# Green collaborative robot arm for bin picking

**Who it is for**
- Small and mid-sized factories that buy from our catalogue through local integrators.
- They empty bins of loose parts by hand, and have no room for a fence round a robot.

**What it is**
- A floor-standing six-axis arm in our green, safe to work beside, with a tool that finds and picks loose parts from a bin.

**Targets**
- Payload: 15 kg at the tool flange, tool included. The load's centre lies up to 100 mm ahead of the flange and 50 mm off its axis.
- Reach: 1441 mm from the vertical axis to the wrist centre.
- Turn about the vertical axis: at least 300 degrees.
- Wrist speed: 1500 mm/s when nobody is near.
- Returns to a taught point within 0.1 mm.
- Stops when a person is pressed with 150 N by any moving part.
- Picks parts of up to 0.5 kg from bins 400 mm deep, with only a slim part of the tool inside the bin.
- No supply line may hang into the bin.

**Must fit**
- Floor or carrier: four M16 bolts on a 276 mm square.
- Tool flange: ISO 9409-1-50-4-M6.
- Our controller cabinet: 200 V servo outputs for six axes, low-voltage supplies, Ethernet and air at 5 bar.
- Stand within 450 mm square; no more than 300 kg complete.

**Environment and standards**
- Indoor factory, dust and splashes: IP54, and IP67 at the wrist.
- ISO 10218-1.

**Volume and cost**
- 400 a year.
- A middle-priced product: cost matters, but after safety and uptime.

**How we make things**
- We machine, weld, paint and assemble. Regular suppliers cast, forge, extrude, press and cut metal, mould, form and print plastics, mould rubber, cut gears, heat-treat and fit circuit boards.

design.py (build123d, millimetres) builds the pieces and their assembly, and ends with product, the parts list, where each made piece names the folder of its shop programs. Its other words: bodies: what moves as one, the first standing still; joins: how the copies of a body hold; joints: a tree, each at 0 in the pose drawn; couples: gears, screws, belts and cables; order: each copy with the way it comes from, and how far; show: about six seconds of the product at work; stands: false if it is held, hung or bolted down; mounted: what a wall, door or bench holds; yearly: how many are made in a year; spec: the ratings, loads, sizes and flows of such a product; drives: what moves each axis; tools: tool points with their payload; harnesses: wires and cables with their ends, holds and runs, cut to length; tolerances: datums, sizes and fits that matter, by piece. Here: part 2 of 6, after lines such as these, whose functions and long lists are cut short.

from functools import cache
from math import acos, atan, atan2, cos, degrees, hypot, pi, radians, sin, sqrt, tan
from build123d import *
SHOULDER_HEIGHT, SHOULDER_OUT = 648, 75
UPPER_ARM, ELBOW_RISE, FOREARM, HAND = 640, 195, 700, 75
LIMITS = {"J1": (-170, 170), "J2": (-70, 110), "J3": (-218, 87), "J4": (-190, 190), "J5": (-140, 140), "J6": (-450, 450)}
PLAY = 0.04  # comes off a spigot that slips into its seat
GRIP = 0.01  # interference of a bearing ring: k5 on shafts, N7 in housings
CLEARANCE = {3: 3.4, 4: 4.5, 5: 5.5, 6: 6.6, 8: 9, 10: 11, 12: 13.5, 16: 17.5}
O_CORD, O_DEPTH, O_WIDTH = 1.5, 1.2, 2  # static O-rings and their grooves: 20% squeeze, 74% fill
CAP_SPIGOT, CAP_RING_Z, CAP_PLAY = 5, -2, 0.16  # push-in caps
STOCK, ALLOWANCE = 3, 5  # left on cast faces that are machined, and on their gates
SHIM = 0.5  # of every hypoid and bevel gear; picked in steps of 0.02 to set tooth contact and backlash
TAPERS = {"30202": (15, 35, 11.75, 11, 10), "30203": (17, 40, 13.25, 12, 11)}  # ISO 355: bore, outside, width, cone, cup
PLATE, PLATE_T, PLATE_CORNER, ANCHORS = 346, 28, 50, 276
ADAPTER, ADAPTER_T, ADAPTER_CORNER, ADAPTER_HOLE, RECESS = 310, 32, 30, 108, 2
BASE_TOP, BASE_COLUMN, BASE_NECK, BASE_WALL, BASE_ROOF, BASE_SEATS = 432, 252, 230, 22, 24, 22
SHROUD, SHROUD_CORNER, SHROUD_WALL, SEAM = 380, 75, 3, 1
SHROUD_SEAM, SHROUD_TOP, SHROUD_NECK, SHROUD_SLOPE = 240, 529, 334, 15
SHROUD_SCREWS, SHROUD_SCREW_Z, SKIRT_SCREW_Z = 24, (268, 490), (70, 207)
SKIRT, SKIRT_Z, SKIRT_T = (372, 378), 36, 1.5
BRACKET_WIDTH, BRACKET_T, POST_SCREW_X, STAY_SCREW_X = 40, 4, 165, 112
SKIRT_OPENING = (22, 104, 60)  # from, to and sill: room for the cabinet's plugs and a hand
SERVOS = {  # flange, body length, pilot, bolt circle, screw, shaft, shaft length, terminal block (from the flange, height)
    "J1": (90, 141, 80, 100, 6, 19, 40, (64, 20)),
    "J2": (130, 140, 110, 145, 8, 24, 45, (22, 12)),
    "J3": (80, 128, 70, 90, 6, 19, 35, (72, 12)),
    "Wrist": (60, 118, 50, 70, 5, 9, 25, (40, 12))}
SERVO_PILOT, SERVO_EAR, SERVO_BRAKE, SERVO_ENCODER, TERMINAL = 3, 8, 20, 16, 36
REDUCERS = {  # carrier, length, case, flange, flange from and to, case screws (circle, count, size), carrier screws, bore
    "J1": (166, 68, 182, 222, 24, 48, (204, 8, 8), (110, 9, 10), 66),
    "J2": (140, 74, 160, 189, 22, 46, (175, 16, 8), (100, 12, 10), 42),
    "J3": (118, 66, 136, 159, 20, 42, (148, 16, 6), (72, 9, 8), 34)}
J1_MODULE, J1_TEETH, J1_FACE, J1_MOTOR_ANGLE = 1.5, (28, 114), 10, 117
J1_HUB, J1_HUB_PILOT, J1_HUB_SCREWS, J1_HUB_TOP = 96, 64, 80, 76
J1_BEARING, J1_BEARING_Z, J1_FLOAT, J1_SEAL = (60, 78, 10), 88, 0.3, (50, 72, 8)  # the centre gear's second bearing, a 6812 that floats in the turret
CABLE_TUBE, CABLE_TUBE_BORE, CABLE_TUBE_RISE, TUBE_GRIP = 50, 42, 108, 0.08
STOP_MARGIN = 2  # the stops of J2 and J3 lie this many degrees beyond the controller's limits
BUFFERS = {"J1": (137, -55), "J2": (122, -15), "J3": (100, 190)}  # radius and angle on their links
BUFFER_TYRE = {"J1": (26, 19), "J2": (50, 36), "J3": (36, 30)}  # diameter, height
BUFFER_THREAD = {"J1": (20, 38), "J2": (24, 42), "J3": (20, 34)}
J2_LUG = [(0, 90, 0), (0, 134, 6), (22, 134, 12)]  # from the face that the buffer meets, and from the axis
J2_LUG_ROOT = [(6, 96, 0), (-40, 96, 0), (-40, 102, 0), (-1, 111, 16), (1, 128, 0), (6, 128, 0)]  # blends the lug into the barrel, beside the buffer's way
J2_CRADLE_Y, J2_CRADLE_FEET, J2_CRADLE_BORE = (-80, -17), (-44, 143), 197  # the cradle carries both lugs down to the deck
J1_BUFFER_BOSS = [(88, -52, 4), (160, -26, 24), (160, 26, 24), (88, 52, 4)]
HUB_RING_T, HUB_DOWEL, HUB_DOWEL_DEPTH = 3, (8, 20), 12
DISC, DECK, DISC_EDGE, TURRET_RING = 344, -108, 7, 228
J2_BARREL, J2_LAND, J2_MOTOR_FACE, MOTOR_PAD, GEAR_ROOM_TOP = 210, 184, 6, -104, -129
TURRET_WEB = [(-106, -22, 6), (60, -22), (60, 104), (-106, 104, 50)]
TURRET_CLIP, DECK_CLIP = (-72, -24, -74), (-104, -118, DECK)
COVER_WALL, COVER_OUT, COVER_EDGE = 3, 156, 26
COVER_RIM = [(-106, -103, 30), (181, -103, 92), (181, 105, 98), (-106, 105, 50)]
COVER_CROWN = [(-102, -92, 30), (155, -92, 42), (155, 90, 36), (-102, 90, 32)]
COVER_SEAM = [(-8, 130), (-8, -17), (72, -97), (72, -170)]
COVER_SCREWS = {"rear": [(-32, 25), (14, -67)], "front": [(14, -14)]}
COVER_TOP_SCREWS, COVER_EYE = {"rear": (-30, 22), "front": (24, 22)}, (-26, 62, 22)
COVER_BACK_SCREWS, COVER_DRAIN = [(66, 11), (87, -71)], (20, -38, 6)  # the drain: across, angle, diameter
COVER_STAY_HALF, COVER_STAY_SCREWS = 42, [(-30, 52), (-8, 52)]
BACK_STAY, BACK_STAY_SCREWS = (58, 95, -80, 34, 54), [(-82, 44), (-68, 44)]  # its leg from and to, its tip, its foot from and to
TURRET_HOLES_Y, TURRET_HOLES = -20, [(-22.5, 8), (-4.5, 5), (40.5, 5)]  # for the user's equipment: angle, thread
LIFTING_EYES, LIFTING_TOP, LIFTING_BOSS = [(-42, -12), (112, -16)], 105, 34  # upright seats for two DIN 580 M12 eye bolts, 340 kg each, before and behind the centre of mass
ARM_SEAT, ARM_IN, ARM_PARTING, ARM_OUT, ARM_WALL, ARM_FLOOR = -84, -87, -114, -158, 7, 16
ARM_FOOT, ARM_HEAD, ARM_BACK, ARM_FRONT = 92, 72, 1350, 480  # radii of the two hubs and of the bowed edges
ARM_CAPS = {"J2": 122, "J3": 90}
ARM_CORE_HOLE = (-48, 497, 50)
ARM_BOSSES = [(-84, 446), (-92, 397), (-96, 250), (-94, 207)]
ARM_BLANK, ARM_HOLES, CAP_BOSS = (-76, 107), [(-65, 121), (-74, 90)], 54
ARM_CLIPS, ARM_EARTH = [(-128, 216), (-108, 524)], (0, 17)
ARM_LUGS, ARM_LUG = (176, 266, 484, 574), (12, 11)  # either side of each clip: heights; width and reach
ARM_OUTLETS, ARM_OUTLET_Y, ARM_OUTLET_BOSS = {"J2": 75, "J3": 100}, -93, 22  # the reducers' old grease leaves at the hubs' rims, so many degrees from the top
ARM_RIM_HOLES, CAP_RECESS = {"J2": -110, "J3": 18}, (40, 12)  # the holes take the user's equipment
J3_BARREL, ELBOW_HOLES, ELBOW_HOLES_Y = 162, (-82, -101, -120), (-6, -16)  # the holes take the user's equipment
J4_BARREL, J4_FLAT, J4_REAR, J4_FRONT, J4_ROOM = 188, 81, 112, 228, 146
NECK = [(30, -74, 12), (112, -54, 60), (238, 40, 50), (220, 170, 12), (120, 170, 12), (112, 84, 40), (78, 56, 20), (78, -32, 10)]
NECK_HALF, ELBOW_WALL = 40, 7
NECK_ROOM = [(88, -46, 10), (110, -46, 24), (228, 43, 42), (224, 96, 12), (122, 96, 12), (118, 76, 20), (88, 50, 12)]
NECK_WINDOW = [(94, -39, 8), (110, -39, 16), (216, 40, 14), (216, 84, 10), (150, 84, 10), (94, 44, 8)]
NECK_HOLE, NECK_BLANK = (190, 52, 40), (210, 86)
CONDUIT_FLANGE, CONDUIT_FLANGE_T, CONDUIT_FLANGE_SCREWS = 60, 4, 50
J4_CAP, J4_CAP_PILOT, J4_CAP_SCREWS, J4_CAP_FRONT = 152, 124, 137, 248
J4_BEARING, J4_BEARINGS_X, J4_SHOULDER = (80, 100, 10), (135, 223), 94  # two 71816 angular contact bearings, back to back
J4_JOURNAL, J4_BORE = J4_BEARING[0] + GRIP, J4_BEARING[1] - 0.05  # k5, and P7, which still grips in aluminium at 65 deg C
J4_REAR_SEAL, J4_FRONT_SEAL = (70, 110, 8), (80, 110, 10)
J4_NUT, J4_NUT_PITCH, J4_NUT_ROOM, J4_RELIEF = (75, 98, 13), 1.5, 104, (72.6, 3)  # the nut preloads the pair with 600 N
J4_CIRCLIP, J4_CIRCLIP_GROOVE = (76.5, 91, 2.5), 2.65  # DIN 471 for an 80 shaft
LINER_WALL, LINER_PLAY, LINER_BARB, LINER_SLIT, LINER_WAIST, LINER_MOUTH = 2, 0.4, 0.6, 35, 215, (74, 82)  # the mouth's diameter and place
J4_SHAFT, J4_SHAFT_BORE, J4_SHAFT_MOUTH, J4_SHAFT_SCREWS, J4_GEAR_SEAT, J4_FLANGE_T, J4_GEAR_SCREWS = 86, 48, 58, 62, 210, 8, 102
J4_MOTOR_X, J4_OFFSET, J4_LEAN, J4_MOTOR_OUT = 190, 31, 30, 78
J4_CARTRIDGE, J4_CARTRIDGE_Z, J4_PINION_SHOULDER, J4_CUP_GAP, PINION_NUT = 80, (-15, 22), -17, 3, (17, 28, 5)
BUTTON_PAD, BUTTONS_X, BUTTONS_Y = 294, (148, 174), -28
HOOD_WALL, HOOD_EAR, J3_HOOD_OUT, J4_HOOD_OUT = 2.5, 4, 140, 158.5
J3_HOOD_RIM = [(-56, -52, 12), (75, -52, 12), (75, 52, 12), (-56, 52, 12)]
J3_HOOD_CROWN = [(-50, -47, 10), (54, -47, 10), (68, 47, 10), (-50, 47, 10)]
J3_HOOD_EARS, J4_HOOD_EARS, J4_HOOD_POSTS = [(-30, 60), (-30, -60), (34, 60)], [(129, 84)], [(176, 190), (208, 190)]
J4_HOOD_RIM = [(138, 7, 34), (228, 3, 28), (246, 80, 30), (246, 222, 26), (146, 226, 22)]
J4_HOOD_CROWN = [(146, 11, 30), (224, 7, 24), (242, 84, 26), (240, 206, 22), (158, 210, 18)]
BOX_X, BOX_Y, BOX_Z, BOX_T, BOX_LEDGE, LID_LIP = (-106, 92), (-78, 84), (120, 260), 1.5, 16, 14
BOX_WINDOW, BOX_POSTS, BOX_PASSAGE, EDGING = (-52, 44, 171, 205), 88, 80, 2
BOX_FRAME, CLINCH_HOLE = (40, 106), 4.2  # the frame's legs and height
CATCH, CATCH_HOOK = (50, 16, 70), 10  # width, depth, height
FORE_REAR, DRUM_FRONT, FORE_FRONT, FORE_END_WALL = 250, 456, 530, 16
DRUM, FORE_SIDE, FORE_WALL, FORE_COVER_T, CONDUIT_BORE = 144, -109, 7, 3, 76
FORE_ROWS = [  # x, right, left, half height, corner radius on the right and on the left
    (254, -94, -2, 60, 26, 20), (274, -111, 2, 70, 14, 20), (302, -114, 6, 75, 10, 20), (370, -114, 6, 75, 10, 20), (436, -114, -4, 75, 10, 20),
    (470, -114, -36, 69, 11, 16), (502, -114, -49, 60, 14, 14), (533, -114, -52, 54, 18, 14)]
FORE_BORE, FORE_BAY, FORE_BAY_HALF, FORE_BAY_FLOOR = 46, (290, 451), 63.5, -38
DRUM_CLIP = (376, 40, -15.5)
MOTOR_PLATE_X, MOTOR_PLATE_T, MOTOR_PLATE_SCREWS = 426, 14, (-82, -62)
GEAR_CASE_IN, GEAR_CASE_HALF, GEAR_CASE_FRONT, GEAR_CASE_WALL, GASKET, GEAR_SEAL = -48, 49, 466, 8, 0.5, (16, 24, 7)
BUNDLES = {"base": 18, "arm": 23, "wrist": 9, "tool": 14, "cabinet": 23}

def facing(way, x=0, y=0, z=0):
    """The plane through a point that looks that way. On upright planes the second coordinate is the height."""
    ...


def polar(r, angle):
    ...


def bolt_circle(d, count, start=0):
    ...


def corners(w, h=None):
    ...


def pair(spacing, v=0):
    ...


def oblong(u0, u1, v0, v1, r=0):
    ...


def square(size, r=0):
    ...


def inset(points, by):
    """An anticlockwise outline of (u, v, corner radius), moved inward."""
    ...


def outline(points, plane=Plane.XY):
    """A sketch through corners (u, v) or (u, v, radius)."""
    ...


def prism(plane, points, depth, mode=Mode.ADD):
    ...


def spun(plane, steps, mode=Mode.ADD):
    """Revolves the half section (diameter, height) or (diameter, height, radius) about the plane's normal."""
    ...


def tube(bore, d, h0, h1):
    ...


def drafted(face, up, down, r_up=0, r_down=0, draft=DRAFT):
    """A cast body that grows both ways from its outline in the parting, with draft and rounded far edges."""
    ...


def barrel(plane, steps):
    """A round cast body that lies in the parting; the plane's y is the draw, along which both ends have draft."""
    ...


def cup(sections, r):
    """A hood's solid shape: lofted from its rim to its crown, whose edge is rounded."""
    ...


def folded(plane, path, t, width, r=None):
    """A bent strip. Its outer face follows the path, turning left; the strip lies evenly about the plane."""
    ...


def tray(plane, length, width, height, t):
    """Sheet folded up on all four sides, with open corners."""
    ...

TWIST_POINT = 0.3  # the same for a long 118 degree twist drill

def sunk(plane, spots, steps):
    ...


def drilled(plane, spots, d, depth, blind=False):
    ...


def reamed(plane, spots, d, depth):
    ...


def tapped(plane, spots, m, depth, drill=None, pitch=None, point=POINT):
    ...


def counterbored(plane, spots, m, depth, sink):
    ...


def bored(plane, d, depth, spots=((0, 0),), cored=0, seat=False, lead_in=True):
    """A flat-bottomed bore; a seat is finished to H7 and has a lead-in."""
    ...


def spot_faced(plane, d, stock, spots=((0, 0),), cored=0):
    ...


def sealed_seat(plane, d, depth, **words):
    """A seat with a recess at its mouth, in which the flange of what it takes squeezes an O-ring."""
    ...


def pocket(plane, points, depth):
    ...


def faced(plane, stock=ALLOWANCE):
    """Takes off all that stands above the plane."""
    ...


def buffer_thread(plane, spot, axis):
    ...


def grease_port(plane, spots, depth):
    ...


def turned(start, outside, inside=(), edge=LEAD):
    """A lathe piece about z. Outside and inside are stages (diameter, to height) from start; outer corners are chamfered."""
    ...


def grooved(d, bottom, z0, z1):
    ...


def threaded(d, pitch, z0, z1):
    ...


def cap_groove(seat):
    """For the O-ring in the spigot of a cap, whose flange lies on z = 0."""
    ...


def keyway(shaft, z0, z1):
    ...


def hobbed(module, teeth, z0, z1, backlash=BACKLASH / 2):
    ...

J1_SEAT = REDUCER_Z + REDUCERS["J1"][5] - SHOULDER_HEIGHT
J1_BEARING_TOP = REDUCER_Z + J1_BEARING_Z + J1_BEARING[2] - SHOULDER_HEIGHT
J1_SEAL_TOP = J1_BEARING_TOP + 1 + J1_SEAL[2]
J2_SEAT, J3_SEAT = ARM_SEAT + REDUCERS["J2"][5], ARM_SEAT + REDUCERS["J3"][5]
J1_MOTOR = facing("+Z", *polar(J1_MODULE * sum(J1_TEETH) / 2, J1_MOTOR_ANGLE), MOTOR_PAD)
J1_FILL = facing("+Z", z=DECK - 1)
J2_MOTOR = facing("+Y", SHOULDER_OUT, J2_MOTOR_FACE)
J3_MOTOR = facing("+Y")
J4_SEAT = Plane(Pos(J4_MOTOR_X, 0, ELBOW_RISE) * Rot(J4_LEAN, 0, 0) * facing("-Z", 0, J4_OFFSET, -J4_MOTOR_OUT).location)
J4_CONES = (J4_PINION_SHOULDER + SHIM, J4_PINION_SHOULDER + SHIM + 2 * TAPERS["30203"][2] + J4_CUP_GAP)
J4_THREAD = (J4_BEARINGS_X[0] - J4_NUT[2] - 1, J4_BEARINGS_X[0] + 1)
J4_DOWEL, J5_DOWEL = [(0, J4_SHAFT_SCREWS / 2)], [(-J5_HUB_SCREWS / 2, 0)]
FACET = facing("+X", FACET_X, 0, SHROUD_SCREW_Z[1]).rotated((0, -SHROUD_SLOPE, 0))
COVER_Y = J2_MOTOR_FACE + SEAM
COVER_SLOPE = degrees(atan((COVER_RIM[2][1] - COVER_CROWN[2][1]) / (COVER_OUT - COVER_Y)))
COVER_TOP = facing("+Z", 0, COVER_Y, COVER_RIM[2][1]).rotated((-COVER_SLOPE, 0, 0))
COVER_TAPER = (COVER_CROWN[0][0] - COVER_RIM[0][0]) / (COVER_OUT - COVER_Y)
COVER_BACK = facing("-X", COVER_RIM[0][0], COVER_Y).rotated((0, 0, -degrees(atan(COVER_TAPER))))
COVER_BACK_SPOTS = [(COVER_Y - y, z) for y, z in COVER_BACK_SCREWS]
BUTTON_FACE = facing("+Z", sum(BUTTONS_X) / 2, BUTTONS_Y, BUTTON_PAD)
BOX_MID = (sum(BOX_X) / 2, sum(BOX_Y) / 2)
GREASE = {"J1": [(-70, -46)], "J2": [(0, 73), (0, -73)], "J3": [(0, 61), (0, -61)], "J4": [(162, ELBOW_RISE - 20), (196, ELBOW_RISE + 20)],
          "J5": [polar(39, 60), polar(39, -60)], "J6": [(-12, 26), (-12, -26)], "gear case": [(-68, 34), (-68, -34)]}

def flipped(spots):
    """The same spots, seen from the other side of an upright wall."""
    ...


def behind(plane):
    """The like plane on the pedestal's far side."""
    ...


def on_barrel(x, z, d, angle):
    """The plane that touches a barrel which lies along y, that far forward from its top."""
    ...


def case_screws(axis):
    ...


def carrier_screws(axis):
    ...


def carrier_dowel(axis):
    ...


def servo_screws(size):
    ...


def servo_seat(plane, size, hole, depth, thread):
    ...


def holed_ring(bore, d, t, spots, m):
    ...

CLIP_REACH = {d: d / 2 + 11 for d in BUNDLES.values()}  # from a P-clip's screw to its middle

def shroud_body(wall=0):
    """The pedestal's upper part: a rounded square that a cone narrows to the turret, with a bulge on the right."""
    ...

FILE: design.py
def shroud_half(side):
    with BuildPart() as half:
        add(shroud_body())
        add(shroud_body(SHROUD_WALL), mode=Mode.SUBTRACT)
        split(bisect_by=facing("+Y" if side > 0 else "-Y", y=side * SEAM / 2))
        for face in (FACET, facing("+X", SHROUD / 2, 0, SHROUD_SCREW_Z[0])):
            drilled(face.offset(1), [(side * SHROUD_SCREWS / 2, 0)], CLEARANCE[4], SHROUD_WALL + 1)
            drilled(behind(face.offset(1)), [(-side * SHROUD_SCREWS / 2, 0)], CLEARANCE[4], SHROUD_WALL + 1)
    return half.part


def make_left_shroud():
    return shroud_half(1)


def make_right_shroud():
    return shroud_half(-1)


def skirt_half(side):
    x, y, height = side * SKIRT[0] / 2, side * SKIRT[1] / 2, SHROUD_SEAM - SEAM - SKIRT_Z
    with BuildPart() as half:
        folded(facing("+Z", z=SKIRT_Z + height / 2), [(x, side * SEAM / 2), (x, y), (-x, y), (-x, side * SEAM / 2)], SKIRT_T, height, SHROUD_CORNER - 3)
        drilled(facing("+X", abs(x)), [(side * SHROUD_SCREWS / 2, z) for z in SKIRT_SCREW_Z], CLEARANCE[4], SKIRT[0])
        near, far, sill = SKIRT_OPENING
        prism(facing("+X", -abs(x)), oblong(side * near, side * far, sill, SHROUD_SEAM + 10, 8), SKIRT_T, Mode.SUBTRACT)
    return half.part


def make_left_skirt():
    return skirt_half(1)


def make_right_skirt():
    return skirt_half(-1)


def make_skirt_post():  # holds the skirt on the floor's side of the sensor
    x = SKIRT[0] / 2 - SKIRT_T
    with BuildPart() as post:
        folded(facing("-Y"), [(POST_SCREW_X - 10, PLATE_T), (x, PLATE_T), (x, SKIRT_SCREW_Z[1] + 10)], BRACKET_T, BRACKET_WIDTH)
        drilled(facing("+Z", POST_SCREW_X, 0, PLATE_T + BRACKET_T), bolt_circle(SHROUD_SCREWS, 2, 90), CLEARANCE[4], BRACKET_T)
        tapped(facing("+X", x), [spot for z in SKIRT_SCREW_Z for spot in pair(SHROUD_SCREWS, z)], 4, BRACKET_T + 2)
    return post.part


def make_shroud_stay():  # holds the shroud on the robot's side of the sensor
    face = FACET.offset(-SHROUD_WALL)
    tip = face.origin + face.y_dir * 10
    knee = face.origin.X + (face.origin.Z - BASE_TOP) * tan(radians(SHROUD_SLOPE))
    with BuildPart() as stay:
        folded(facing("-Y"), [(STAY_SCREW_X - 10, BASE_TOP), (knee, BASE_TOP), (tip.X, tip.Z)], BRACKET_T, BRACKET_WIDTH)
        drilled(facing("+Z", STAY_SCREW_X, 0, BASE_TOP + BRACKET_T), bolt_circle(SHROUD_SCREWS, 2, 90), CLEARANCE[4], BRACKET_T)
        tapped(face, pair(SHROUD_SCREWS), 4, BRACKET_T + 2)
    return stay.part


# ================================================================ J1 and turret
def make_cable_tube():
    with BuildPart() as guard:
        turned(-20, [(CABLE_TUBE + TUBE_GRIP, 0), (CABLE_TUBE + 8, 6), (CABLE_TUBE, CABLE_TUBE_RISE)], [(CABLE_TUBE_BORE, CABLE_TUBE_RISE)], edge=1)
    return guard.part


def make_j1_wheel():
    with BuildPart() as wheel:
        turned(0, [(J1_MODULE * (J1_TEETH[1] + 2), J1_FACE)], [(J1_HUB_PILOT, J1_FACE)])
        counterbored(facing("+Z", z=J1_FACE), bolt_circle(J1_HUB_SCREWS, 6), 5, J1_FACE, 5.4)
        hobbed(J1_MODULE, J1_TEETH[1], 0, J1_FACE)
    return wheel.part


def motor_pinion(size, module, teeth, face, hub):
    shaft, length = SERVOS[size][5:7]
    with BuildPart() as pinion:
        turned(SERVO_PILOT + 1, [(hub, length + 1 - face), (module * (teeth + 2), length + 1)], [(shaft, length + 1)], edge=0.3)
        keyway(shaft, SERVO_PILOT + 1, length + 1)
        hobbed(module, teeth, length + 1 - face, length + 1)
    return pinion.part


def make_j1_pinion():
    return motor_pinion("J1", J1_MODULE, J1_TEETH[0], J1_FACE + 5, 34)


def j2_stops():
    """The two lugs that the arm's buffer meets, on a cradle that ties them to barrel and deck."""
    (face, back), roots, flanks = J2_CRADLE_Y, [], []
    for limit, side, foot in zip(LIMITS["J2"], (-1, 1), J2_CRADLE_FEET):
        turn = -BUFFERS["J2"][1] - limit - side * STOP_MARGIN
        lug = [(Vector(side * (BUFFER_TYRE["J2"][0] / 2 + u), v).rotate(Axis.Z, turn), r) for u, v, r in J2_LUG + J2_LUG_ROOT]
        lug = [(SHOULDER_OUT + p.X, p.Y, r) for p, r in lug]
        roots.append(lug[len(J2_LUG):])
        flanks.append([*lug[:len(J2_LUG)], (foot, DECK + 8, 10), (foot + side * 7, DECK - 6)])
    with BuildPart(mode=Mode.PRIVATE) as stops:
        prism(facing("-Y", y=back), [(SHOULDER_OUT, 0), *flanks[0], *flanks[1][::-1]], back - face)
        fillet(stops.faces().sort_by(Axis.Y)[0].edges(), 3)
        for root in roots:
            prism(facing("-Y", y=back), root, back - J2_SEAT - 1)
        spun(facing("+Y", SHOULDER_OUT), tube(0, J2_CRADLE_BORE, face, back), Mode.SUBTRACT)
        spun(Plane.XY, tube(0, CABLE_TUBE + 6, DECK - 6, -30), Mode.SUBTRACT)
    return stops.part


@cache
def turret_casting():
    parting, deck = DECK - DISC_EDGE, facing("+Z", z=DECK - 1)
    with BuildPart(mode=Mode.PRIVATE) as shoulder:
        spun(facing("+Y", SHOULDER_OUT), [(0, J2_SEAT - STOCK), (J2_LAND, J2_SEAT - STOCK), (J2_LAND, J2_SEAT + 1), (J2_BARREL, J2_SEAT + 1), (J2_BARREL, J2_MOTOR_FACE + 2), (0, J2_MOTOR_FACE + 5)])
        prism(facing("-Y", y=J2_MOTOR_FACE + 9), oblong(-40, 190, DECK - 1, -81), 10, Mode.SUBTRACT)
        add(j2_stops())
        for spot in LIFTING_EYES:
            spun(facing("+Z", *spot, LIFTING_TOP + STOCK), [(0, 0), (LIFTING_BOSS, 0), (LIFTING_BOSS, -46, 14), (0, -46)])
        prism(facing("-Y", y=J2_MOTOR_FACE - 1), [(30, DECK - 1), (160, DECK - 1), (146, -96, 14), (160, -50), (34, -50), (38, -100, 6)], J2_MOTOR_FACE - J2_SEAT - 2)
        prism(facing("-Y", y=J2_MOTOR_FACE + 1.5), TURRET_WEB, 13)
    with BuildPart(mode=Mode.PRIVATE) as casting:
        spun(Plane.XY, [(0, DECK), (DISC - 1, DECK, 3), (DISC, parting), (TURRET_RING + 3, parting - 8, 10), (TURRET_RING, J1_SEAT - STOCK),
                        (REDUCERS["J1"][2] - 6, J1_SEAT - STOCK), (REDUCERS["J1"][2] - 10, GEAR_ROOM_TOP - STOCK, 4), (0, GEAR_ROOM_TOP - STOCK)])
        add(shoulder.part)
        add(drafted(outline([(-96, 48, 8), (64, 48, 8), (64, 84, 8), (0, 84, 4), (0, 142, 8), (-96, 142, 14)], deck), MOTOR_PAD - DECK + 3, 0))
        spun(J1_MOTOR, [(0, -9), (74, -9), (70, -58, 8), (0, -58)])  # round the pinion
        add(drafted(outline(J1_BUFFER_BOSS, facing("+Z", z=parting).rotated((0, 0, BUFFERS["J1"][1]))), 0, parting - J1_SEAT + STOCK, draft=1.2))
        spun(facing("+Z", *TURRET_CLIP), [(0, 0), (18, 0, 2), (22, DECK - TURRET_CLIP[2] - 1), (0, DECK - TURRET_CLIP[2] - 1)])
    return casting.part


def make_turret():
    under, seat = facing("-Z", z=J1_SEAT), facing("-Y", SHOULDER_OUT, J2_SEAT)
    ceiling = facing("-Z", z=GEAR_ROOM_TOP)
    with BuildPart() as turret:
        add(turret_casting())
        faced(under)
        sealed_seat(under, REDUCERS["J1"][2], GEAR_ROOM_TOP - J1_SEAT)
        bored(ceiling, J1_BEARING[1], J1_BEARING_TOP + J1_FLOAT - GEAR_ROOM_TOP, seat=True)
        bored(facing("-Z", z=J1_BEARING_TOP + J1_FLOAT), J1_SEAL[1], J1_SEAL_TOP - J1_BEARING_TOP - J1_FLOAT, seat=True)
        bored(facing("-Z", z=J1_SEAL_TOP), CABLE_TUBE + 2, DECK - J1_SEAL_TOP + 1)
        tapped(under, case_screws("J1"), 8, 18)
        buffer_thread(under, polar(BUFFERS["J1"][0], -BUFFERS["J1"][1]), "J1")
        pocket(facing("+Z", z=MOTOR_PAD + STOCK), oblong(-110, 76, 44, 154, 10.5), STOCK)
        servo_seat(J1_MOTOR, "J1", 50, 50.5, 20)
        spot_faced(J1_FILL, 16, 2, GREASE["J1"])
        grease_port(J1_FILL, GREASE["J1"], DECK - GEAR_ROOM_TOP)
        for spot in (TURRET_CLIP, DECK_CLIP):
            tapped(facing("+Z", *spot), [(0, 0)], 4, 12)
        spot_faced(seat, J2_LAND + 1, STOCK)
        sealed_seat(seat, REDUCERS["J2"][2], 30)
        tapped(seat, case_screws("J2"), 8, 18)
        pocket(facing("+Y", y=J2_MOTOR_FACE + 6), oblong(-195, 120, -82, 120, 10.5), 6)
        servo_seat(J2_MOTOR, "J2", 46, 15, 17)
        grease_port(J2_MOTOR, GREASE["J2"], 15)
        tapped(facing("+Y", y=J2_MOTOR_FACE), flipped(COVER_STAY_SCREWS + BACK_STAY_SCREWS), 4, 14)
        spot_faced(facing("+Z", z=LIFTING_TOP), LIFTING_BOSS + 2, STOCK, LIFTING_EYES)
        tapped(facing("+Z", z=LIFTING_TOP), LIFTING_EYES, 12, 24, 27)
        x, z, r = TURRET_WEB[-1]
        tapped(on_barrel(x + r, z - r, 2 * r, -35), [(0, 0)], 5, 8)
        for angle, m in TURRET_HOLES:
            tapped(on_barrel(SHOULDER_OUT, 0, J2_BARREL, angle), [(0, TURRET_HOLES_Y)], m, 1.5 * m)
    return turret.part


@cache
def turret_cover_body(part, wall=0):
    """The front cover is closed below; the rear one comes down to the disc round the J1 motor."""
    drop = 40 * (part == "rear")
    rim, crown = ([(u, v - drop * (v < 0), r) for u, v, r in points] for points in (COVER_RIM, COVER_CROWN))
    share = wall / (COVER_OUT - COVER_Y)
    crown = [tuple(c + (r - c) * share for c, r in zip(*both)) for both in zip(crown, rim)]
    side = -1 if part == "rear" else 1
    with BuildPart(mode=Mode.PRIVATE) as body:
        add(cup([outline(inset(rim, wall), facing("-Y", y=COVER_Y)), outline(inset(crown, wall), facing("-Y", y=COVER_OUT - wall))], COVER_EDGE - wall))
        if not wall:
            prism(facing("-Y", y=200), [(u + side * SEAM / 2, v) for u, v in COVER_SEAM] + [(side * 250, -170), (side * 250, 130)], 200, Mode.INTERSECT)
            split(bisect_by=facing("+Z", z=DECK + 2))
    return body.part


def turret_cover(part):
    with BuildPart() as cover:
        add(turret_cover_body(part))
        add(turret_cover_body(part, COVER_WALL), mode=Mode.SUBTRACT)
        sunk(facing("+Y", y=COVER_OUT), flipped(COVER_SCREWS[part]), tube(0, CLEARANCE[4], -COVER_WALL - 1, 1))
        if part == "rear":  # the cables' way out
            prism(facing("+X", -120), [(0, -78), (54, -74, 10), (54, 24, 10), (0, 28)], 30, Mode.SUBTRACT)
    return cover.part


def make_front_turret_cover():
    with BuildPart() as cover:
        add(turret_cover("front"))
        drilled(COVER_TOP, [COVER_TOP_SCREWS["front"]], CLEARANCE[4], COVER_WALL)
        (x, z, r), (y, angle, d) = COVER_RIM[1], COVER_DRAIN
        drilled(on_barrel(x - r, z + r, 2 * r + 2, 90 - angle), [(0, y)], d, 3 * COVER_WALL)
    return cover.part


def make_rear_turret_cover():
    with BuildPart() as cover:
        add(turret_cover("rear"))
        drilled(COVER_TOP, [COVER_TOP_SCREWS["rear"]], CLEARANCE[4], COVER_WALL)
        drilled(COVER_BACK, COVER_BACK_SPOTS, CLEARANCE[4], COVER_WALL)
        drilled(COVER_TOP, [COVER_EYE[:2]], COVER_EYE[2], COVER_WALL)  # lets the motors' warm air out
    return cover.part


def make_cover_stay():
    roof, side = COVER_TOP.offset(-COVER_WALL), COVER_OUT - COVER_WALL
    height = lambda y: roof.origin.Z - (y - roof.origin.Y) * tan(radians(COVER_SLOPE))
    with BuildPart() as stay:
        folded(facing("+X"), [(side, -76), (side, height(side), COVER_EDGE - 6), (J2_MOTOR_FACE, height(J2_MOTOR_FACE)), (J2_MOTOR_FACE, 44)], BRACKET_T, 2 * COVER_STAY_HALF)
        prism(facing("-Y", y=12), oblong(4, 60, 30, 70, 3), 10, Mode.SUBTRACT)  # clears the J2 motor
        prism(facing("-Y", y=160), oblong(26, 60, -90, -50, 3), 12, Mode.SUBTRACT)
        drilled(facing("-Y", y=J2_MOTOR_FACE), COVER_STAY_SCREWS, CLEARANCE[4], BRACKET_T)
        drilled(facing("+Y", y=side), flipped(COVER_STAY_SCREWS), 10, BRACKET_T)  # for the driver
        drilled(roof, [COVER_EYE[:2]], COVER_EYE[2], BRACKET_T)
        tapped(roof, list(COVER_TOP_SCREWS.values()), 4, BRACKET_T + 2)
        tapped(facing("+Y", y=side), flipped(COVER_SCREWS["rear"] + COVER_SCREWS["front"]), 4, BRACKET_T + 2)
    return stay.part


def make_back_stay():  # holds the rear cover beside the cables' way out
    near, far, tip, low, high = BACK_STAY
    wall = COVER_BACK.offset(-COVER_WALL)
    on_wall = lambda y: (wall.origin.X + (y - wall.origin.Y) * COVER_TAPER, y)
    with BuildPart() as stay:
        folded(facing("+Z", z=(tip + high) / 2), [on_wall(far), on_wall(J2_MOTOR_FACE), (BACK_STAY_SCREWS[1][0] + 8, J2_MOTOR_FACE)], BRACKET_T, high - tip)
        prism(wall.offset(-49), oblong(COVER_Y - near, 10, tip - 10, low, 4), 50, Mode.SUBTRACT)
        drilled(facing("-Y", y=J2_MOTOR_FACE), BACK_STAY_SCREWS, CLEARANCE[4], BRACKET_T)
        tapped(wall, COVER_BACK_SPOTS, 4, BRACKET_T + 2)
    return stay.part


# ================================================================ upper arm
def arm_arc_centre(to_foot, to_head):
    z = (to_foot**2 - to_head**2 + UPPER_ARM**2) / (2 * UPPER_ARM)
    return Vector(sqrt(to_foot**2 - z**2), z)


BACK_CENTRE = arm_arc_centre(ARM_BACK - ARM_FOOT, ARM_BACK - ARM_HEAD)
FRONT_CENTRE = arm_arc_centre(ARM_FRONT + ARM_FOOT, ARM_FRONT + ARM_HEAD)
ARM_HUBS, ARM_RIMS = {"J2": 0, "J3": UPPER_ARM}, {"J2": ARM_FOOT, "J3": ARM_HEAD}
ARM_BUFFERS = {axis: (polar(*BUFFERS[axis])[1], z + polar(*BUFFERS[axis])[0]) for axis, z in ARM_HUBS.items()}


def arm_outlet(axis):
    return Plane(Pos(0, ARM_OUTLET_Y, 0) * on_barrel(0, ARM_HUBS[axis], 2 * ARM_RIMS[axis], ARM_OUTLETS[axis]).location)


def arm_body(wall=0):
    hubs = ((Vector(0, 0), ARM_FOOT - wall), (Vector(0, UPPER_ARM), ARM_HEAD - wall))
    back = [at + (at - BACK_CENTRE).normalized() * r for at, r in hubs]
    front = [at + (FRONT_CENTRE - at).normalized() * r for at, r in hubs]
    with BuildSketch(facing("-Y", y=ARM_PARTING), mode=Mode.PRIVATE) as side:
        with BuildLine():
            ThreePointArc(back[0], (0, wall - ARM_FOOT), front[0])
            ThreePointArc(front[0], FRONT_CENTRE - Vector(ARM_FRONT + wall, 0), front[1])
            ThreePointArc(front[1], (0, UPPER_ARM + ARM_HEAD - wall), back[1])
            ThreePointArc(back[1], BACK_CENTRE - Vector(ARM_BACK - wall, 0), back[0])
        make_face()
    return drafted(side.sketch.face(), ARM_PARTING - ARM_OUT - wall, ARM_IN - ARM_PARTING - wall, 32 - wall, 14 - wall)

@cache
def arm_casting():
    with BuildPart(mode=Mode.PRIVATE) as casting:
        add(arm_body())
        for axis, z in ARM_HUBS.items():
            pad, boss = REDUCERS[axis][0] + 14, ARM_CAPS[axis] + 12
            spun(facing("+Y", z=z), [(0, ARM_SEAT + RECESS + STOCK), (pad, ARM_SEAT + RECESS + STOCK), (pad + 6, ARM_PARTING), (0, ARM_PARTING)])
            spun(facing("+Y", z=z), [(0, ARM_OUT - STOCK - 1), (boss, ARM_OUT - STOCK - 1), (boss + 30, ARM_PARTING - 6), (0, ARM_PARTING - 6)])
            plug = arm_outlet(axis).offset(-ARM_OUTLET_BOSS / 2 - 2).origin
            spun(facing("+Y", plug.X, 0, plug.Z), [(0, ARM_SEAT + RECESS + STOCK), (ARM_OUTLET_BOSS, ARM_SEAT + RECESS + STOCK), (ARM_OUTLET_BOSS + 2, ARM_PARTING), (0, ARM_PARTING)])
        for axis, (x, z) in ARM_BUFFERS.items():
            spun(facing("+Y", x, ARM_IN, z), [(0, 5), (BUFFER_TYRE[axis][0], 5), (BUFFER_TYRE[axis][0] + 4, -4), (0, -4)])
        for x, z in ARM_BOSSES:
            spun(facing("+Y", x, ARM_IN, z), [(0, 4), (15, 4, 2), (20, -4), (0, -4)])
        for x, z in ARM_CLIPS:
            add(drafted(outline(oblong(x - 2, x + 24, z - 16, z + 26, 4), facing("-Y", y=ARM_PARTING)), 20, 12, 3, 3))
        for z in ARM_LUGS:
            x, (width, reach) = BACK_CENTRE.X - sqrt(ARM_BACK**2 - (z - BACK_CENTRE.Y) ** 2), ARM_LUG
            add(drafted(outline(oblong(x - reach, x + 5, z - width / 2, z + width / 2, 4), facing("-Y", y=ARM_PARTING)), width / 2, width / 2, 3, 3))
    return casting.part


@cache
def arm_core():
    with BuildPart(mode=Mode.PRIVATE) as core:
        add(arm_body(ARM_WALL))
        for axis, z in ARM_HUBS.items():
            floor, d = ARM_SEAT - ARM_FLOOR - 2, ARM_CAPS[axis]
            spun(facing("+Y", z=z), [(0, ARM_SEAT), (d + 26, ARM_SEAT), (d + 6, floor), (0, floor)], Mode.SUBTRACT)
            spun(facing("+Y", z=z), tube(0, d - 2 * STOCK, ARM_OUT - STOCK - 1, ARM_PARTING))
            spun(arm_outlet(axis), tube(0, ARM_OUTLET_BOSS, d / 2 + 1 - ARM_RIMS[axis], 0), Mode.SUBTRACT)  # a rib round the grease outlet
        for x, z in ARM_CLIPS:
            prism(facing("-Y", y=ARM_PARTING + 9), oblong(x, x + 22, z - 10, z + 24, 4), 18, Mode.SUBTRACT)
        for axis, (x, z) in ARM_BUFFERS.items():  # a column from wall to wall round each buffer's thread
            spun(facing("+Y", x, ARM_IN, z), tube(0, 2 * BUFFER_THREAD[axis][0] - 2, ARM_OUT - ARM_IN, 0), Mode.SUBTRACT)
        spun(facing("+Y", ARM_CORE_HOLE[0], ARM_IN, ARM_CORE_HOLE[1]), tube(0, ARM_CORE_HOLE[2] - 4, -12, 0))
    return core.part


def make_upper_arm():
    with BuildPart() as arm:
        add(arm_casting())
        add(arm_core(), mode=Mode.SUBTRACT)
        faced(facing("+Y", y=ARM_SEAT + RECESS))
        faced(facing("-Y", y=ARM_OUT - 1))
        for axis, z in ARM_HUBS.items():
            floor = facing("-Y", 0, ARM_SEAT - ARM_FLOOR, z)
            bored(facing("+Y", 0, ARM_SEAT + RECESS, z), REDUCERS[axis][0], RECESS, seat=True)
            bored(facing("-Y", 0, ARM_OUT - 1, z), ARM_CAPS[axis], 24, cored=ARM_CAPS[axis] - 2 * STOCK, seat=True)
            spot_faced(floor, ARM_CAPS[axis] - 2, 4)
            drilled(facing("+Y", 0, ARM_SEAT, z), carrier_screws(axis), CLEARANCE[REDUCERS[axis][7][2]], ARM_FLOOR + 2)
            reamed(facing("+Y", 0, ARM_SEAT, z), carrier_dowel(axis), HUB_DOWEL[0], ARM_FLOOR)
            buffer = facing("+Y", ARM_BUFFERS[axis][0], ARM_SEAT, ARM_BUFFERS[axis][1])
            spot_faced(buffer, BUFFER_TYRE[axis][0] + 4, STOCK)
            buffer_thread(buffer, (0, 0), axis)
            inlet = REDUCERS[axis][8] / 2 - 4
            drilled(facing("+Y", 0, ARM_SEAT, z), [polar(inlet, 90 + ARM_OUTLETS[axis])], 6, ARM_SEAT - ARM_OUTLET_Y, blind=True)
            tapped(arm_outlet(axis), [(0, 0)], 8, 15, ARM_RIMS[axis] - inlet + 4, pitch=1, point=TWIST_POINT)
            tapped(on_barrel(0, z, 2 * ARM_RIMS[axis], ARM_RIM_HOLES[axis]), [(0, ARM_PARTING)], 5, ARM_WALL + 2)
        bored(facing("+Y", y=ARM_IN), ARM_CORE_HOLE[2], ARM_WALL + 1, flipped([ARM_CORE_HOLE[:2]]), cored=ARM_CORE_HOLE[2] - 4)
        tapped(facing("+Y", y=ARM_IN + 4), flipped(ARM_BOSSES), 5, 6)  # for the user's own cables
        tapped(facing("+Y", y=ARM_IN), flipped([ARM_BLANK]), 5, ARM_WALL + 2)
        tapped(facing("+Y", y=ARM_IN), flipped(ARM_HOLES), 4, ARM_WALL + 2)
        for x, z in ARM_CLIPS:
            pad = facing("-X", x, ARM_PARTING, z)
            pocket(pad.offset(STOCK), oblong(-20, 28, -22, 32, 6.5), STOCK)
            tapped(pad, [(0, 0), ARM_EARTH] if z == ARM_CLIPS[0][1] else [(0, 0)], 4, 10)
    return arm.part


def hub_ring(axis):
    """Spreads the full preload of the carrier's screws over the aluminium."""
    circle, _, m = REDUCERS[axis][7]
    return holed_ring(circle - 3 * m, ARM_CAPS[axis] - 3, HUB_RING_T, carrier_screws(axis), m)


def make_shoulder_ring():
    return hub_ring("J2")


def make_elbow_ring():
    return hub_ring("J3")


def make_shoulder_cap():
    d, (recess, depth) = ARM_CAPS["J2"], CAP_RECESS
    with BuildPart() as cap:
        turned(-depth, [(recess + 8, -CAP_SPIGOT), (d - CAP_PLAY, 0), (d + 8, 3)], [(0, 3 - depth), (recess, 3)], edge=1)
        cap_groove(d)
    return cap.part


def make_elbow_cap():
    d = ARM_CAPS["J3"]
    with BuildPart() as cap:
        turned(-CAP_SPIGOT, [(d - CAP_PLAY, 0), (d + 8, 3), (CAP_BOSS, 6)], [(d - 8, 0.5), (0, 6)], edge=1)
        cap_groove(d)
    return cap.part


# ================================================================ elbow
J4_AXIS = facing("+X", z=ELBOW_RISE)
NECK_FACE = facing("-Y", NECK_HOLE[0], -NECK_HALF, NECK_HOLE[1])
J4_REAR_CORE, J4_REAR_WALL = J4_SHOULDER - 2 * STOCK, J4_BEARINGS_X[0] + J4_BEARING[2] + 4


def j3_lug():
    """It fills the sector that the arm's buffer never sweeps."""
    r, angle = BUFFERS["J3"]
    clear = degrees(BUFFER_TYRE["J3"][0] / 2 / r) + STOP_MARGIN
    low, high = LIMITS["J3"][1] + 90 - angle + clear, LIMITS["J3"][0] + 450 - angle - clear
    return [(*polar(r + dr, a), 4) for dr, a in ((-12, low), (16, low), (16, high), (-12, high))]


@cache
def elbow_casting():
    side = facing("-Y")
    with BuildPart(mode=Mode.PRIVATE) as casting:
        add(barrel(J4_AXIS.rotated((90, 0, 0)), [(J4_BARREL, J4_REAR - STOCK, 20), (J4_BARREL, J4_FRONT + STOCK, 14)]))
        prism(side.offset(-J4_FLAT - 2), square(800), 2 * J4_FLAT + 4, Mode.INTERSECT)
        add(drafted(outline(NECK, side), NECK_HALF, NECK_HALF + 2, 9, 6))
        add(drafted(outline([(34, -63), (96, -47), (96, 54), (66, 42)], side), NECK_HALF, 0))  # runs the neck into the barrel
        spun(side, [(0, -STOCK), (J3_BARREL + 2, -STOCK), (J3_BARREL + 3, 0), (J3_BARREL, STOCK - J3_SEAT), (0, STOCK - J3_SEAT)])
        add(drafted(outline(j3_lug(), facing("-Y", y=-30)), 48, 0, 2))
        add(drafted(outline(oblong(J4_MOTOR_X - 36, J4_MOTOR_X + 36, 120, 180, 8), side), 0, 97, 0, 4))
        add(drafted(outline(oblong(124, 198, 250, BUTTON_PAD + STOCK + 1, 6), side), 50, 4, 4, 2))
    return casting.part


@cache
def elbow_cores():
    with BuildPart(mode=Mode.PRIVATE) as gear_room:
        spun(J4_AXIS, [(0, J4_REAR - 6), (J4_REAR_CORE, J4_REAR - 6), (J4_REAR_CORE, J4_REAR_WALL), (J4_ROOM, J4_REAR_WALL, 8),
                       (J4_ROOM, J4_FRONT - 18, 8), (J4_CAP_PILOT - 6, J4_FRONT - 18), (J4_CAP_PILOT - 6, J4_FRONT + 6), (0, J4_FRONT + 6)])
        prism(J4_SEAT.offset(-17), oblong(-32, 32, -32, 70), 17.5, Mode.SUBTRACT)  # pad and bosses keep the screw holes blind
        sunk(facing("+Y", y=J4_FLAT), flipped(J4_HOOD_POSTS), tube(0, 14, -16, 0))
    with BuildPart(mode=Mode.PRIVATE) as neck:
        add(drafted(outline(NECK_ROOM, facing("-Y")), NECK_HALF - ELBOW_WALL, NECK_HALF - 12, 4, 4))
        prism(facing("-Y", y=NECK_HALF + 2), NECK_WINDOW, 20)
    return gear_room.part, neck.part


def make_elbow_housing():
    seat, left, right = facing("-Y", y=J3_SEAT), facing("+Y", y=J4_FLAT), facing("-Y", y=-J4_FLAT)
    front, rear = J4_AXIS.offset(J4_FRONT), facing("-X", J4_REAR, 0, ELBOW_RISE)
    with BuildPart() as elbow:
        add(elbow_casting())
        add(elbow_cores(), mode=Mode.SUBTRACT)
        spot_faced(seat, J3_BARREL + 4, STOCK)
        sealed_seat(seat, REDUCERS["J3"][2], 26)
        tapped(seat, case_screws("J3"), 6, 15)
        bored(facing("-Y", y=-NECK_HALF), NECK_HOLE[2], ELBOW_WALL + 1, [NECK_HOLE[:2]])
        tapped(NECK_FACE, bolt_circle(CONDUIT_FLANGE_SCREWS, 4), 4, ELBOW_WALL + 2)
        tapped(facing("-Y", y=-NECK_HALF), [NECK_BLANK], 5, ELBOW_WALL + 2)
        for angle in ELBOW_HOLES:
            tapped(on_barrel(0, 0, J3_BARREL + 3, angle), [(0, y) for y in ELBOW_HOLES_Y], 5, 8)
        pocket(right.offset(ALLOWANCE), oblong(100, 240, 135, 255, 10.5), ALLOWANCE)
        grease_port(right, GREASE["J4"], 16)
        pocket(J3_MOTOR.offset(NECK_HALF + 3), flipped([(-92, -92, 10.5), (14, -92, 10.5), (14, -54, 4), (77, -54, 10.5), (77, 92, 10.5), (-92, 92, 10.5)]), NECK_HALF + 3)
        servo_seat(J3_MOTOR, "J3", 38, 17, 18.5)
        grease_port(J3_MOTOR, GREASE["J3"], 17)
        tapped(J3_MOTOR, flipped(J3_HOOD_EARS), 4, 10)
        pocket(facing("+Y", y=NECK_HALF + 3), flipped(oblong(4, 250, -86, 104, 10.5)), 3)
        tapped(facing("+Y", y=NECK_HALF), flipped(J4_HOOD_EARS), 4, 10)
        spot_faced(left, 14, STOCK, flipped(J4_HOOD_POSTS))
        tapped(left, flipped(J4_HOOD_POSTS), 4, 10)
        spot_faced(front, J4_CAP + 6, 6, cored=J4_CAP_PILOT - 6)
        sealed_seat(front, J4_CAP_PILOT, 66, cored=J4_CAP_PILOT - 12)
        bored(J4_AXIS.offset(J4_REAR_WALL), J4_SHOULDER, 5, cored=J4_REAR_CORE, seat=True, lead_in=False)  # the datum of the rear bearing's seat
        tapped(front, bolt_circle(J4_CAP_SCREWS, 8, 22.5), 5, 13)
        spot_faced(rear, 150, 6, cored=J4_REAR_CORE)
        bored(rear, *J4_REAR_SEAL[1:], cored=J4_REAR_CORE, seat=True)
        bored(rear.offset(-J4_REAR_SEAL[2]), J4_NUT_ROOM, J4_BEARINGS_X[0] - J4_REAR - J4_REAR_SEAL[2], cored=J4_REAR_CORE)
        bored(rear.offset(J4_REAR - J4_BEARINGS_X[0]), J4_BORE, J4_BEARING[2], cored=J4_REAR_CORE, seat=True)
        tapped(rear, corners(BOX_POSTS), 4, 10)
        pocket(J4_SEAT.offset(42), oblong(-42, 42, -48, 41, 10.5), 42)
        sealed_seat(J4_SEAT, SERVOS["Wrist"][2], 4 - J4_CARTRIDGE_Z[0], lead_in=False)
        bored(J4_SEAT.offset(J4_CARTRIDGE_Z[0] - 4), 30, 5)
        tapped(J4_SEAT, servo_screws("Wrist"), 5, 12, 13.5)
        pocket(BUTTON_FACE.offset(5), oblong(-46, 46, -30, 42, 6.5), 5)
        pocket(BUTTON_FACE, oblong(-23, 23, -13, 13, 5.5), 24)
        pocket(BUTTON_FACE, oblong(-44, -12, 5, 13, 3.5), 8)  # the wires' way out
        tapped(BUTTON_FACE, pair(58, -3), 3, 8)
    return elbow.part


def make_button_plate():
    with BuildPart() as plate:
        with BuildSketch():
            RectangleRounded(68, 34, 6)
            with Locations(pair(BUTTONS_X[1] - BUTTONS_X[0])):
                Circle(6.1, mode=Mode.SUBTRACT)
            with Locations(pair(58, -3)):
                Circle(CLEARANCE[3] / 2, mode=Mode.SUBTRACT)
        extrude(amount=BOX_T)
    return plate.part


HOODS = {"J3": (J3_HOOD_RIM, 0, J3_HOOD_CROWN, J3_HOOD_OUT, 6, J3_HOOD_EARS), "J4": (J4_HOOD_RIM, NECK_HALF, J4_HOOD_CROWN, J4_HOOD_OUT, 10, J4_HOOD_EARS)}


@cache
def hood_body(axis, wall=0):
    rim, y0, crown, y1, edge, ears = HOODS[axis]
    with BuildPart(mode=Mode.PRIVATE) as body:
        add(cup([outline(inset(rim, wall), facing("-Y", y=y0)), outline(inset(crown, wall), facing("-Y", y=y1 - wall))], edge - wall))
        if not wall:
            for x, z in ears:
                add(drafted(outline(oblong(-7, 12 if axis == "J4" else 7, -10, 10, 5), facing("-Y", x, y0, z)), 0, HOOD_EAR))
    return body.part


def hood(axis):
    _, y0, _, y1, _, ears = HOODS[axis]
    with BuildPart() as shell:
        add(hood_body(axis))
        add(hood_body(axis, HOOD_WALL), mode=Mode.SUBTRACT)
        sunk(facing("-Y", y=y0), ears, tube(0, CLEARANCE[4], -HOOD_EAR - 1, 1))
        if axis == "J4":  # the rim follows the barrel
            spun(J4_AXIS.rotated((90, 0, 0)), tube(0, J4_BARREL + 2, 100, 260), Mode.SUBTRACT)
            prism(facing("-Y", y=J4_BARREL / 2 - 2), oblong(100, 260, ELBOW_RISE, 240), 60, Mode.SUBTRACT)
            prism(facing("-Y", y=NECK_HALF + 3), oblong(100, 260, 102, 130), 6, Mode.SUBTRACT)
            sunk(facing("-Y", y=y1), J4_HOOD_POSTS, tube(0, CLEARANCE[4], -1, HOOD_WALL + 1))
        else:  # the motor's cables leave toward the forearm
            prism(facing("+X", 50), [(-1, -24), (92, -21, 10), (92, 21, 10), (-1, 24)], 40, Mode.SUBTRACT)
    return shell.part


def make_j3_hood():
    return hood("J3")


def make_j4_hood():
    return hood("J4")


def make_j4_shaft():
    (rear, front), width = J4_BEARINGS_X, J4_BEARING[2]
    flange, end = J4_GEAR_SEAT + J4_FLANGE_T, FORE_REAR + STOCK
    with BuildPart() as shaft:
        turned(J4_REAR - 2, [(J4_REAR_SEAL[0], J4_THREAD[0]), (J4_NUT[0], J4_THREAD[1]), (J4_JOURNAL, rear + width + 2), (J4_SHAFT - PLAY, J4_GEAR_SEAT), (116, flange), (J4_SHAFT, front), (J4_JOURNAL, end)],
               [(J4_SHAFT_MOUTH, J4_GEAR_SEAT), (J4_SHAFT_BORE, end)], edge=1)
        grooved(J4_JOURNAL, J4_RELIEF[0], J4_THREAD[1] - J4_RELIEF[1], J4_THREAD[1])
        threaded(J4_NUT[0], J4_NUT_PITCH, J4_THREAD[0], J4_THREAD[1] - J4_RELIEF[1])
        grooved(J4_JOURNAL, J4_CIRCLIP[0], front + width + J4_CIRCLIP[2] - J4_CIRCLIP_GROOVE, front + width + J4_CIRCLIP[2])
        counterbored(facing("+Z", z=flange), bolt_circle(J4_GEAR_SCREWS, 8), 4, J4_FLANGE_T, 4.4)
        tapped(facing("+Z", z=end), bolt_circle(J4_SHAFT_SCREWS, 8, 22.5), 6, 14)
        reamed(facing("+Z", z=end), J4_DOWEL, 6, 6)
    return shaft.part


def make_j4_shim():
    return holed_ring(J4_SHAFT + 0.5, 116, SHIM, bolt_circle(J4_GEAR_SCREWS, 8), 4)


def make_j4_cartridge():  # carries the J4 pinion in two taper roller bearings, back to back, and the motor behind them
    (low, top), pilot, (_, cup_d, width, *_) = J4_CARTRIDGE_Z, SERVOS["Wrist"][2], TAPERS["30203"]
    with BuildPart() as cartridge:
        turned(low, [(pilot - PLAY, 0), (J4_CARTRIDGE, top)],
               [(cup_d - GRIP, J4_CONES[0] + width), (cup_d - 6, J4_CONES[1] - width), (cup_d - GRIP, top - SERVO_PILOT - 0.2), (pilot, top - O_DEPTH), (pilot + 2 * O_WIDTH, top)], edge=0.3)
        drilled(facing("+Z", z=top), servo_screws("Wrist"), CLEARANCE[5], top)
    return cartridge.part


def make_j4_cap():
    seal = J4_CAP_FRONT - 1 - J4_FRONT_SEAL[2]
    with BuildPart() as cap:
        turned(J4_GEAR_SEAT + J4_FLANGE_T + 1, [(J4_CAP_PILOT - 2 * PLAY, J4_FRONT), (J4_CAP, J4_CAP_FRONT)], [(J4_SHOULDER, J4_BEARINGS_X[1]), (J4_BORE, seal), (J4_FRONT_SEAL[1], J4_CAP_FRONT)])
        counterbored(facing("+Z", z=J4_CAP_FRONT), bolt_circle(J4_CAP_SCREWS, 8, 22.5), 5, J4_CAP_FRONT - J4_FRONT, 6)
    return cap.part


def liner_hollow():
    """The liner's inside, from its mouth. It is narrowest where its two cores meet."""
    (mouth, start), shaft, end = LINER_MOUTH, J4_REAR - 2, FORE_REAR + FORE_END_WALL + 4
    wide, d = (bore - LINER_PLAY - 2 * LINER_WALL for bore in (J4_SHAFT_MOUTH, FORE_BORE))
    return [(mouth - 2 * LINER_WALL + 0.4, start), (mouth - 2 * LINER_WALL, start + 12, 10), (wide + 6, shaft - 2.5, 2), (wide + 0.4, shaft - 1.5, 2), (wide, shaft + 12),
            (d + 1, shaft + 50), (d, LINER_WAIST), (d + 1, end)]


def liner_body():
    (mouth, start), shaft, end = LINER_MOUTH, J4_REAR - 2, FORE_REAR + FORE_END_WALL
    wide, d = J4_SHAFT_MOUTH - LINER_PLAY, FORE_BORE - LINER_PLAY
    with BuildPart(mode=Mode.PRIVATE) as body:
        spun(Plane.XY, [(mouth, start, 1), (mouth, start + 12, 12), (wide + 6, shaft, 1), (wide, shaft), (wide, shaft + 12), (d, shaft + 52), (d, end), (FORE_BORE + 2 * LINER_BARB, end),
                        (d - 0.4, end + 4), *liner_hollow()[::-1]])
    return body.part


def make_j4_liner():  # shuts the cables in from the box to the drum, and keeps them off the shaft's steel
    barb = FORE_REAR + FORE_END_WALL
    with BuildPart() as liner:
        add(liner_body())
        for plane in (Plane.XZ, Plane.YZ):  # slits, so that the barb springs through the bore
            prism(plane.offset(-FORE_BORE), [(-0.8, barb - LINER_SLIT), (0.8, barb - LINER_SLIT), (1.5, barb + 5), (-1.5, barb + 5)], 2 * FORE_BORE, Mode.SUBTRACT)
    return liner.part


BOX_BACK, BOX_RIGHT = facing("-X", BOX_X[0], BOX_MID[1]), facing("-Y", y=BOX_Y[0])
BOX_CLIPS = {"wrist": (-58, ELBOW_RISE - CLIP_REACH[BUNDLES["wrist"]] - 12), "tool": (-24, ELBOW_RISE + CLIP_REACH[BUNDLES["tool"]] + 6)}
EJECTOR_SCREWS = [(-86, 146), (-46, 146)]
CATCH_SCREWS = pair(28, BOX_Z[1] - 40)
LID_SCREWS = [(BOX_X[1] - 16, BOX_Z[1] - 7)]


def make_equipment_box():
    length, width = BOX_X[1] - BOX_X[0], BOX_Y[1] - BOX_Y[0]
    floor, front = facing("+Z", *BOX_MID, BOX_Z[0]), J4_AXIS.offset(BOX_X[1])
    with BuildPart() as box:
        tray(floor, length, width, BOX_Z[1] - BOX_Z[0], BOX_T)
        prism(floor, oblong(BOX_LEDGE - length / 2, length / 2 - BOX_LEDGE, BOX_LEDGE - width / 2, width / 2 - BOX_LEDGE, 4), BOX_T, Mode.SUBTRACT)
        prism(facing("-Y", y=BOX_Y[1]), inset(oblong(*BOX_WINDOW, 6), EDGING), BOX_T, Mode.SUBTRACT)
        drilled(front, [(0, 0)], BOX_PASSAGE, BOX_T)
        drilled(front, corners(BOX_POSTS), CLEARANCE[4], BOX_T)
        drilled(BOX_RIGHT, EJECTOR_SCREWS + list(BOX_CLIPS.values()), CLEARANCE[4], BOX_T)
        drilled(BOX_BACK, CATCH_SCREWS, CLINCH_HOLE, BOX_T)
        drilled(BOX_RIGHT, LID_SCREWS, CLINCH_HOLE, width)
    return box.part


def make_box_frame():  # ties the box's side walls to its front
    x, right, left = BOX_X[1] - BOX_T, BOX_Y[0] + BOX_T, BOX_Y[1] - BOX_T
    with BuildPart() as frame:
        folded(facing("+Z", z=ELBOW_RISE), [(x - BOX_FRAME[0], right), (x, right), (x, left), (x - BOX_FRAME[0], left)], BRACKET_T, BOX_FRAME[1])
        drilled(J4_AXIS.offset(x), [(0, 0)], BOX_PASSAGE, BRACKET_T)
        drilled(J4_AXIS.offset(x), corners(BOX_POSTS), CLEARANCE[4], BRACKET_T)
    return frame.part


LID_TOP = BOX_Z[1] + 2 * BOX_T


def make_box_lid():
    with BuildPart() as lid:
        tray(facing("-Z", *BOX_MID, LID_TOP), BOX_X[1] - BOX_X[0] + 2 * BOX_T + 0.6, BOX_Y[1] - BOX_Y[0] + 2 * BOX_T, LID_LIP + 2, BOX_T)
        drilled(BOX_RIGHT.offset(BOX_T), LID_SCREWS, CLEARANCE[3], BOX_Y[1] - BOX_Y[0] + 2 * BOX_T)
    return lid.part


CATCH_PROFILE = oblong(-CATCH[1], CATCH_HOOK, LID_TOP + 5 - CATCH[2], LID_TOP + 5, 3)


def make_lid_catch():
    with BuildPart() as catch:
        prism(facing("-Y", y=CATCH[0] / 2), CATCH_PROFILE, CATCH[0])
        pocket(facing("+X", CATCH_HOOK), oblong(-35, 35, LID_TOP - CATCH[2] - 4, LID_TOP, 8.5), CATCH_HOOK)
        pocket(facing("+X"), oblong(-35, 35, LID_TOP - LID_LIP - 5, LID_TOP, 8.5), BOX_T + 1)
        counterbored(facing("-X", -CATCH[1]), CATCH_SCREWS, 3, CATCH[1], CATCH[1] - 5)
    return catch.part


# ================================================================ forearm
def fore_section(x, right, left, half, r_right, r_left):
    lean = half * tan(radians(1.5))
    return outline([(left, 0), (left - lean, half, r_left), (right + lean, half, r_right), (right, 0), (right + lean, -half, r_right), (left - lean, -half, r_left)], facing("+X", x))


@cache
def forearm_casting():
    with BuildPart(mode=Mode.PRIVATE) as casting:
        loft([fore_section(*row) for row in FORE_ROWS])
        add(drafted(outline(oblong(FORE_ROWS[0][0] + 0.2, FORE_ROWS[-1][0] - 0.2, -130, 30)), 90, 90, draft=1.2), mode=Mode.INTERSECT)
        add(barrel(facing("+X"), [(DRUM, FORE_REAR - STOCK), (DRUM, DRUM_FRONT + STOCK, 18)]))
    return casting.part


@cache
def forearm_core():
    back, wall = FORE_REAR + FORE_END_WALL + STOCK, FORE_FRONT - FORE_END_WALL - STOCK
    with BuildPart(mode=Mode.PRIVATE) as core:
        spun(facing("+X"), [(0, FORE_REAR - 5), (FORE_BORE - 4, FORE_REAR - 5), (FORE_BORE - 4, back), (DRUM - 2 * FORE_WALL, back, 8), (DRUM - 2 * FORE_WALL, DRUM_FRONT - 10, 12),
                            (CONDUIT_BORE - 6, DRUM_FRONT - 10), (CONDUIT_BORE - 6, DRUM_FRONT + 4), (0, DRUM_FRONT + 4)])
        prism(facing("-Y", y=-20), oblong(FORE_BAY[0] + STOCK, FORE_BAY[1] - 8, STOCK - FORE_BAY_HALF, FORE_BAY_HALF - STOCK, 8), 97)
        prism(facing("-Y", y=FORE_BAY_FLOOR + 1), oblong(FORE_BAY[0], MOTOR_PLATE_X - 6, -FORE_BAY_HALF - 1, FORE_BAY_HALF + 1, 8), 80)
        prism(facing("-Y", y=GEAR_CASE_IN + 3), oblong(430, GEAR_CASE_FRONT + 6, -GEAR_CASE_HALF - 3, GEAR_CASE_HALF + 3, 3), 72)
        prism(facing("-Y", y=-59), [(GEAR_CASE_FRONT, -51), (wall, -47, 3), (wall, 47, 3), (GEAR_CASE_FRONT, 51)], 58)
        spun(facing("+Y", *DRUM_CLIP), [(0, 0), (14, 0), (20, 30), (0, 30)], Mode.SUBTRACT)
    return core.part
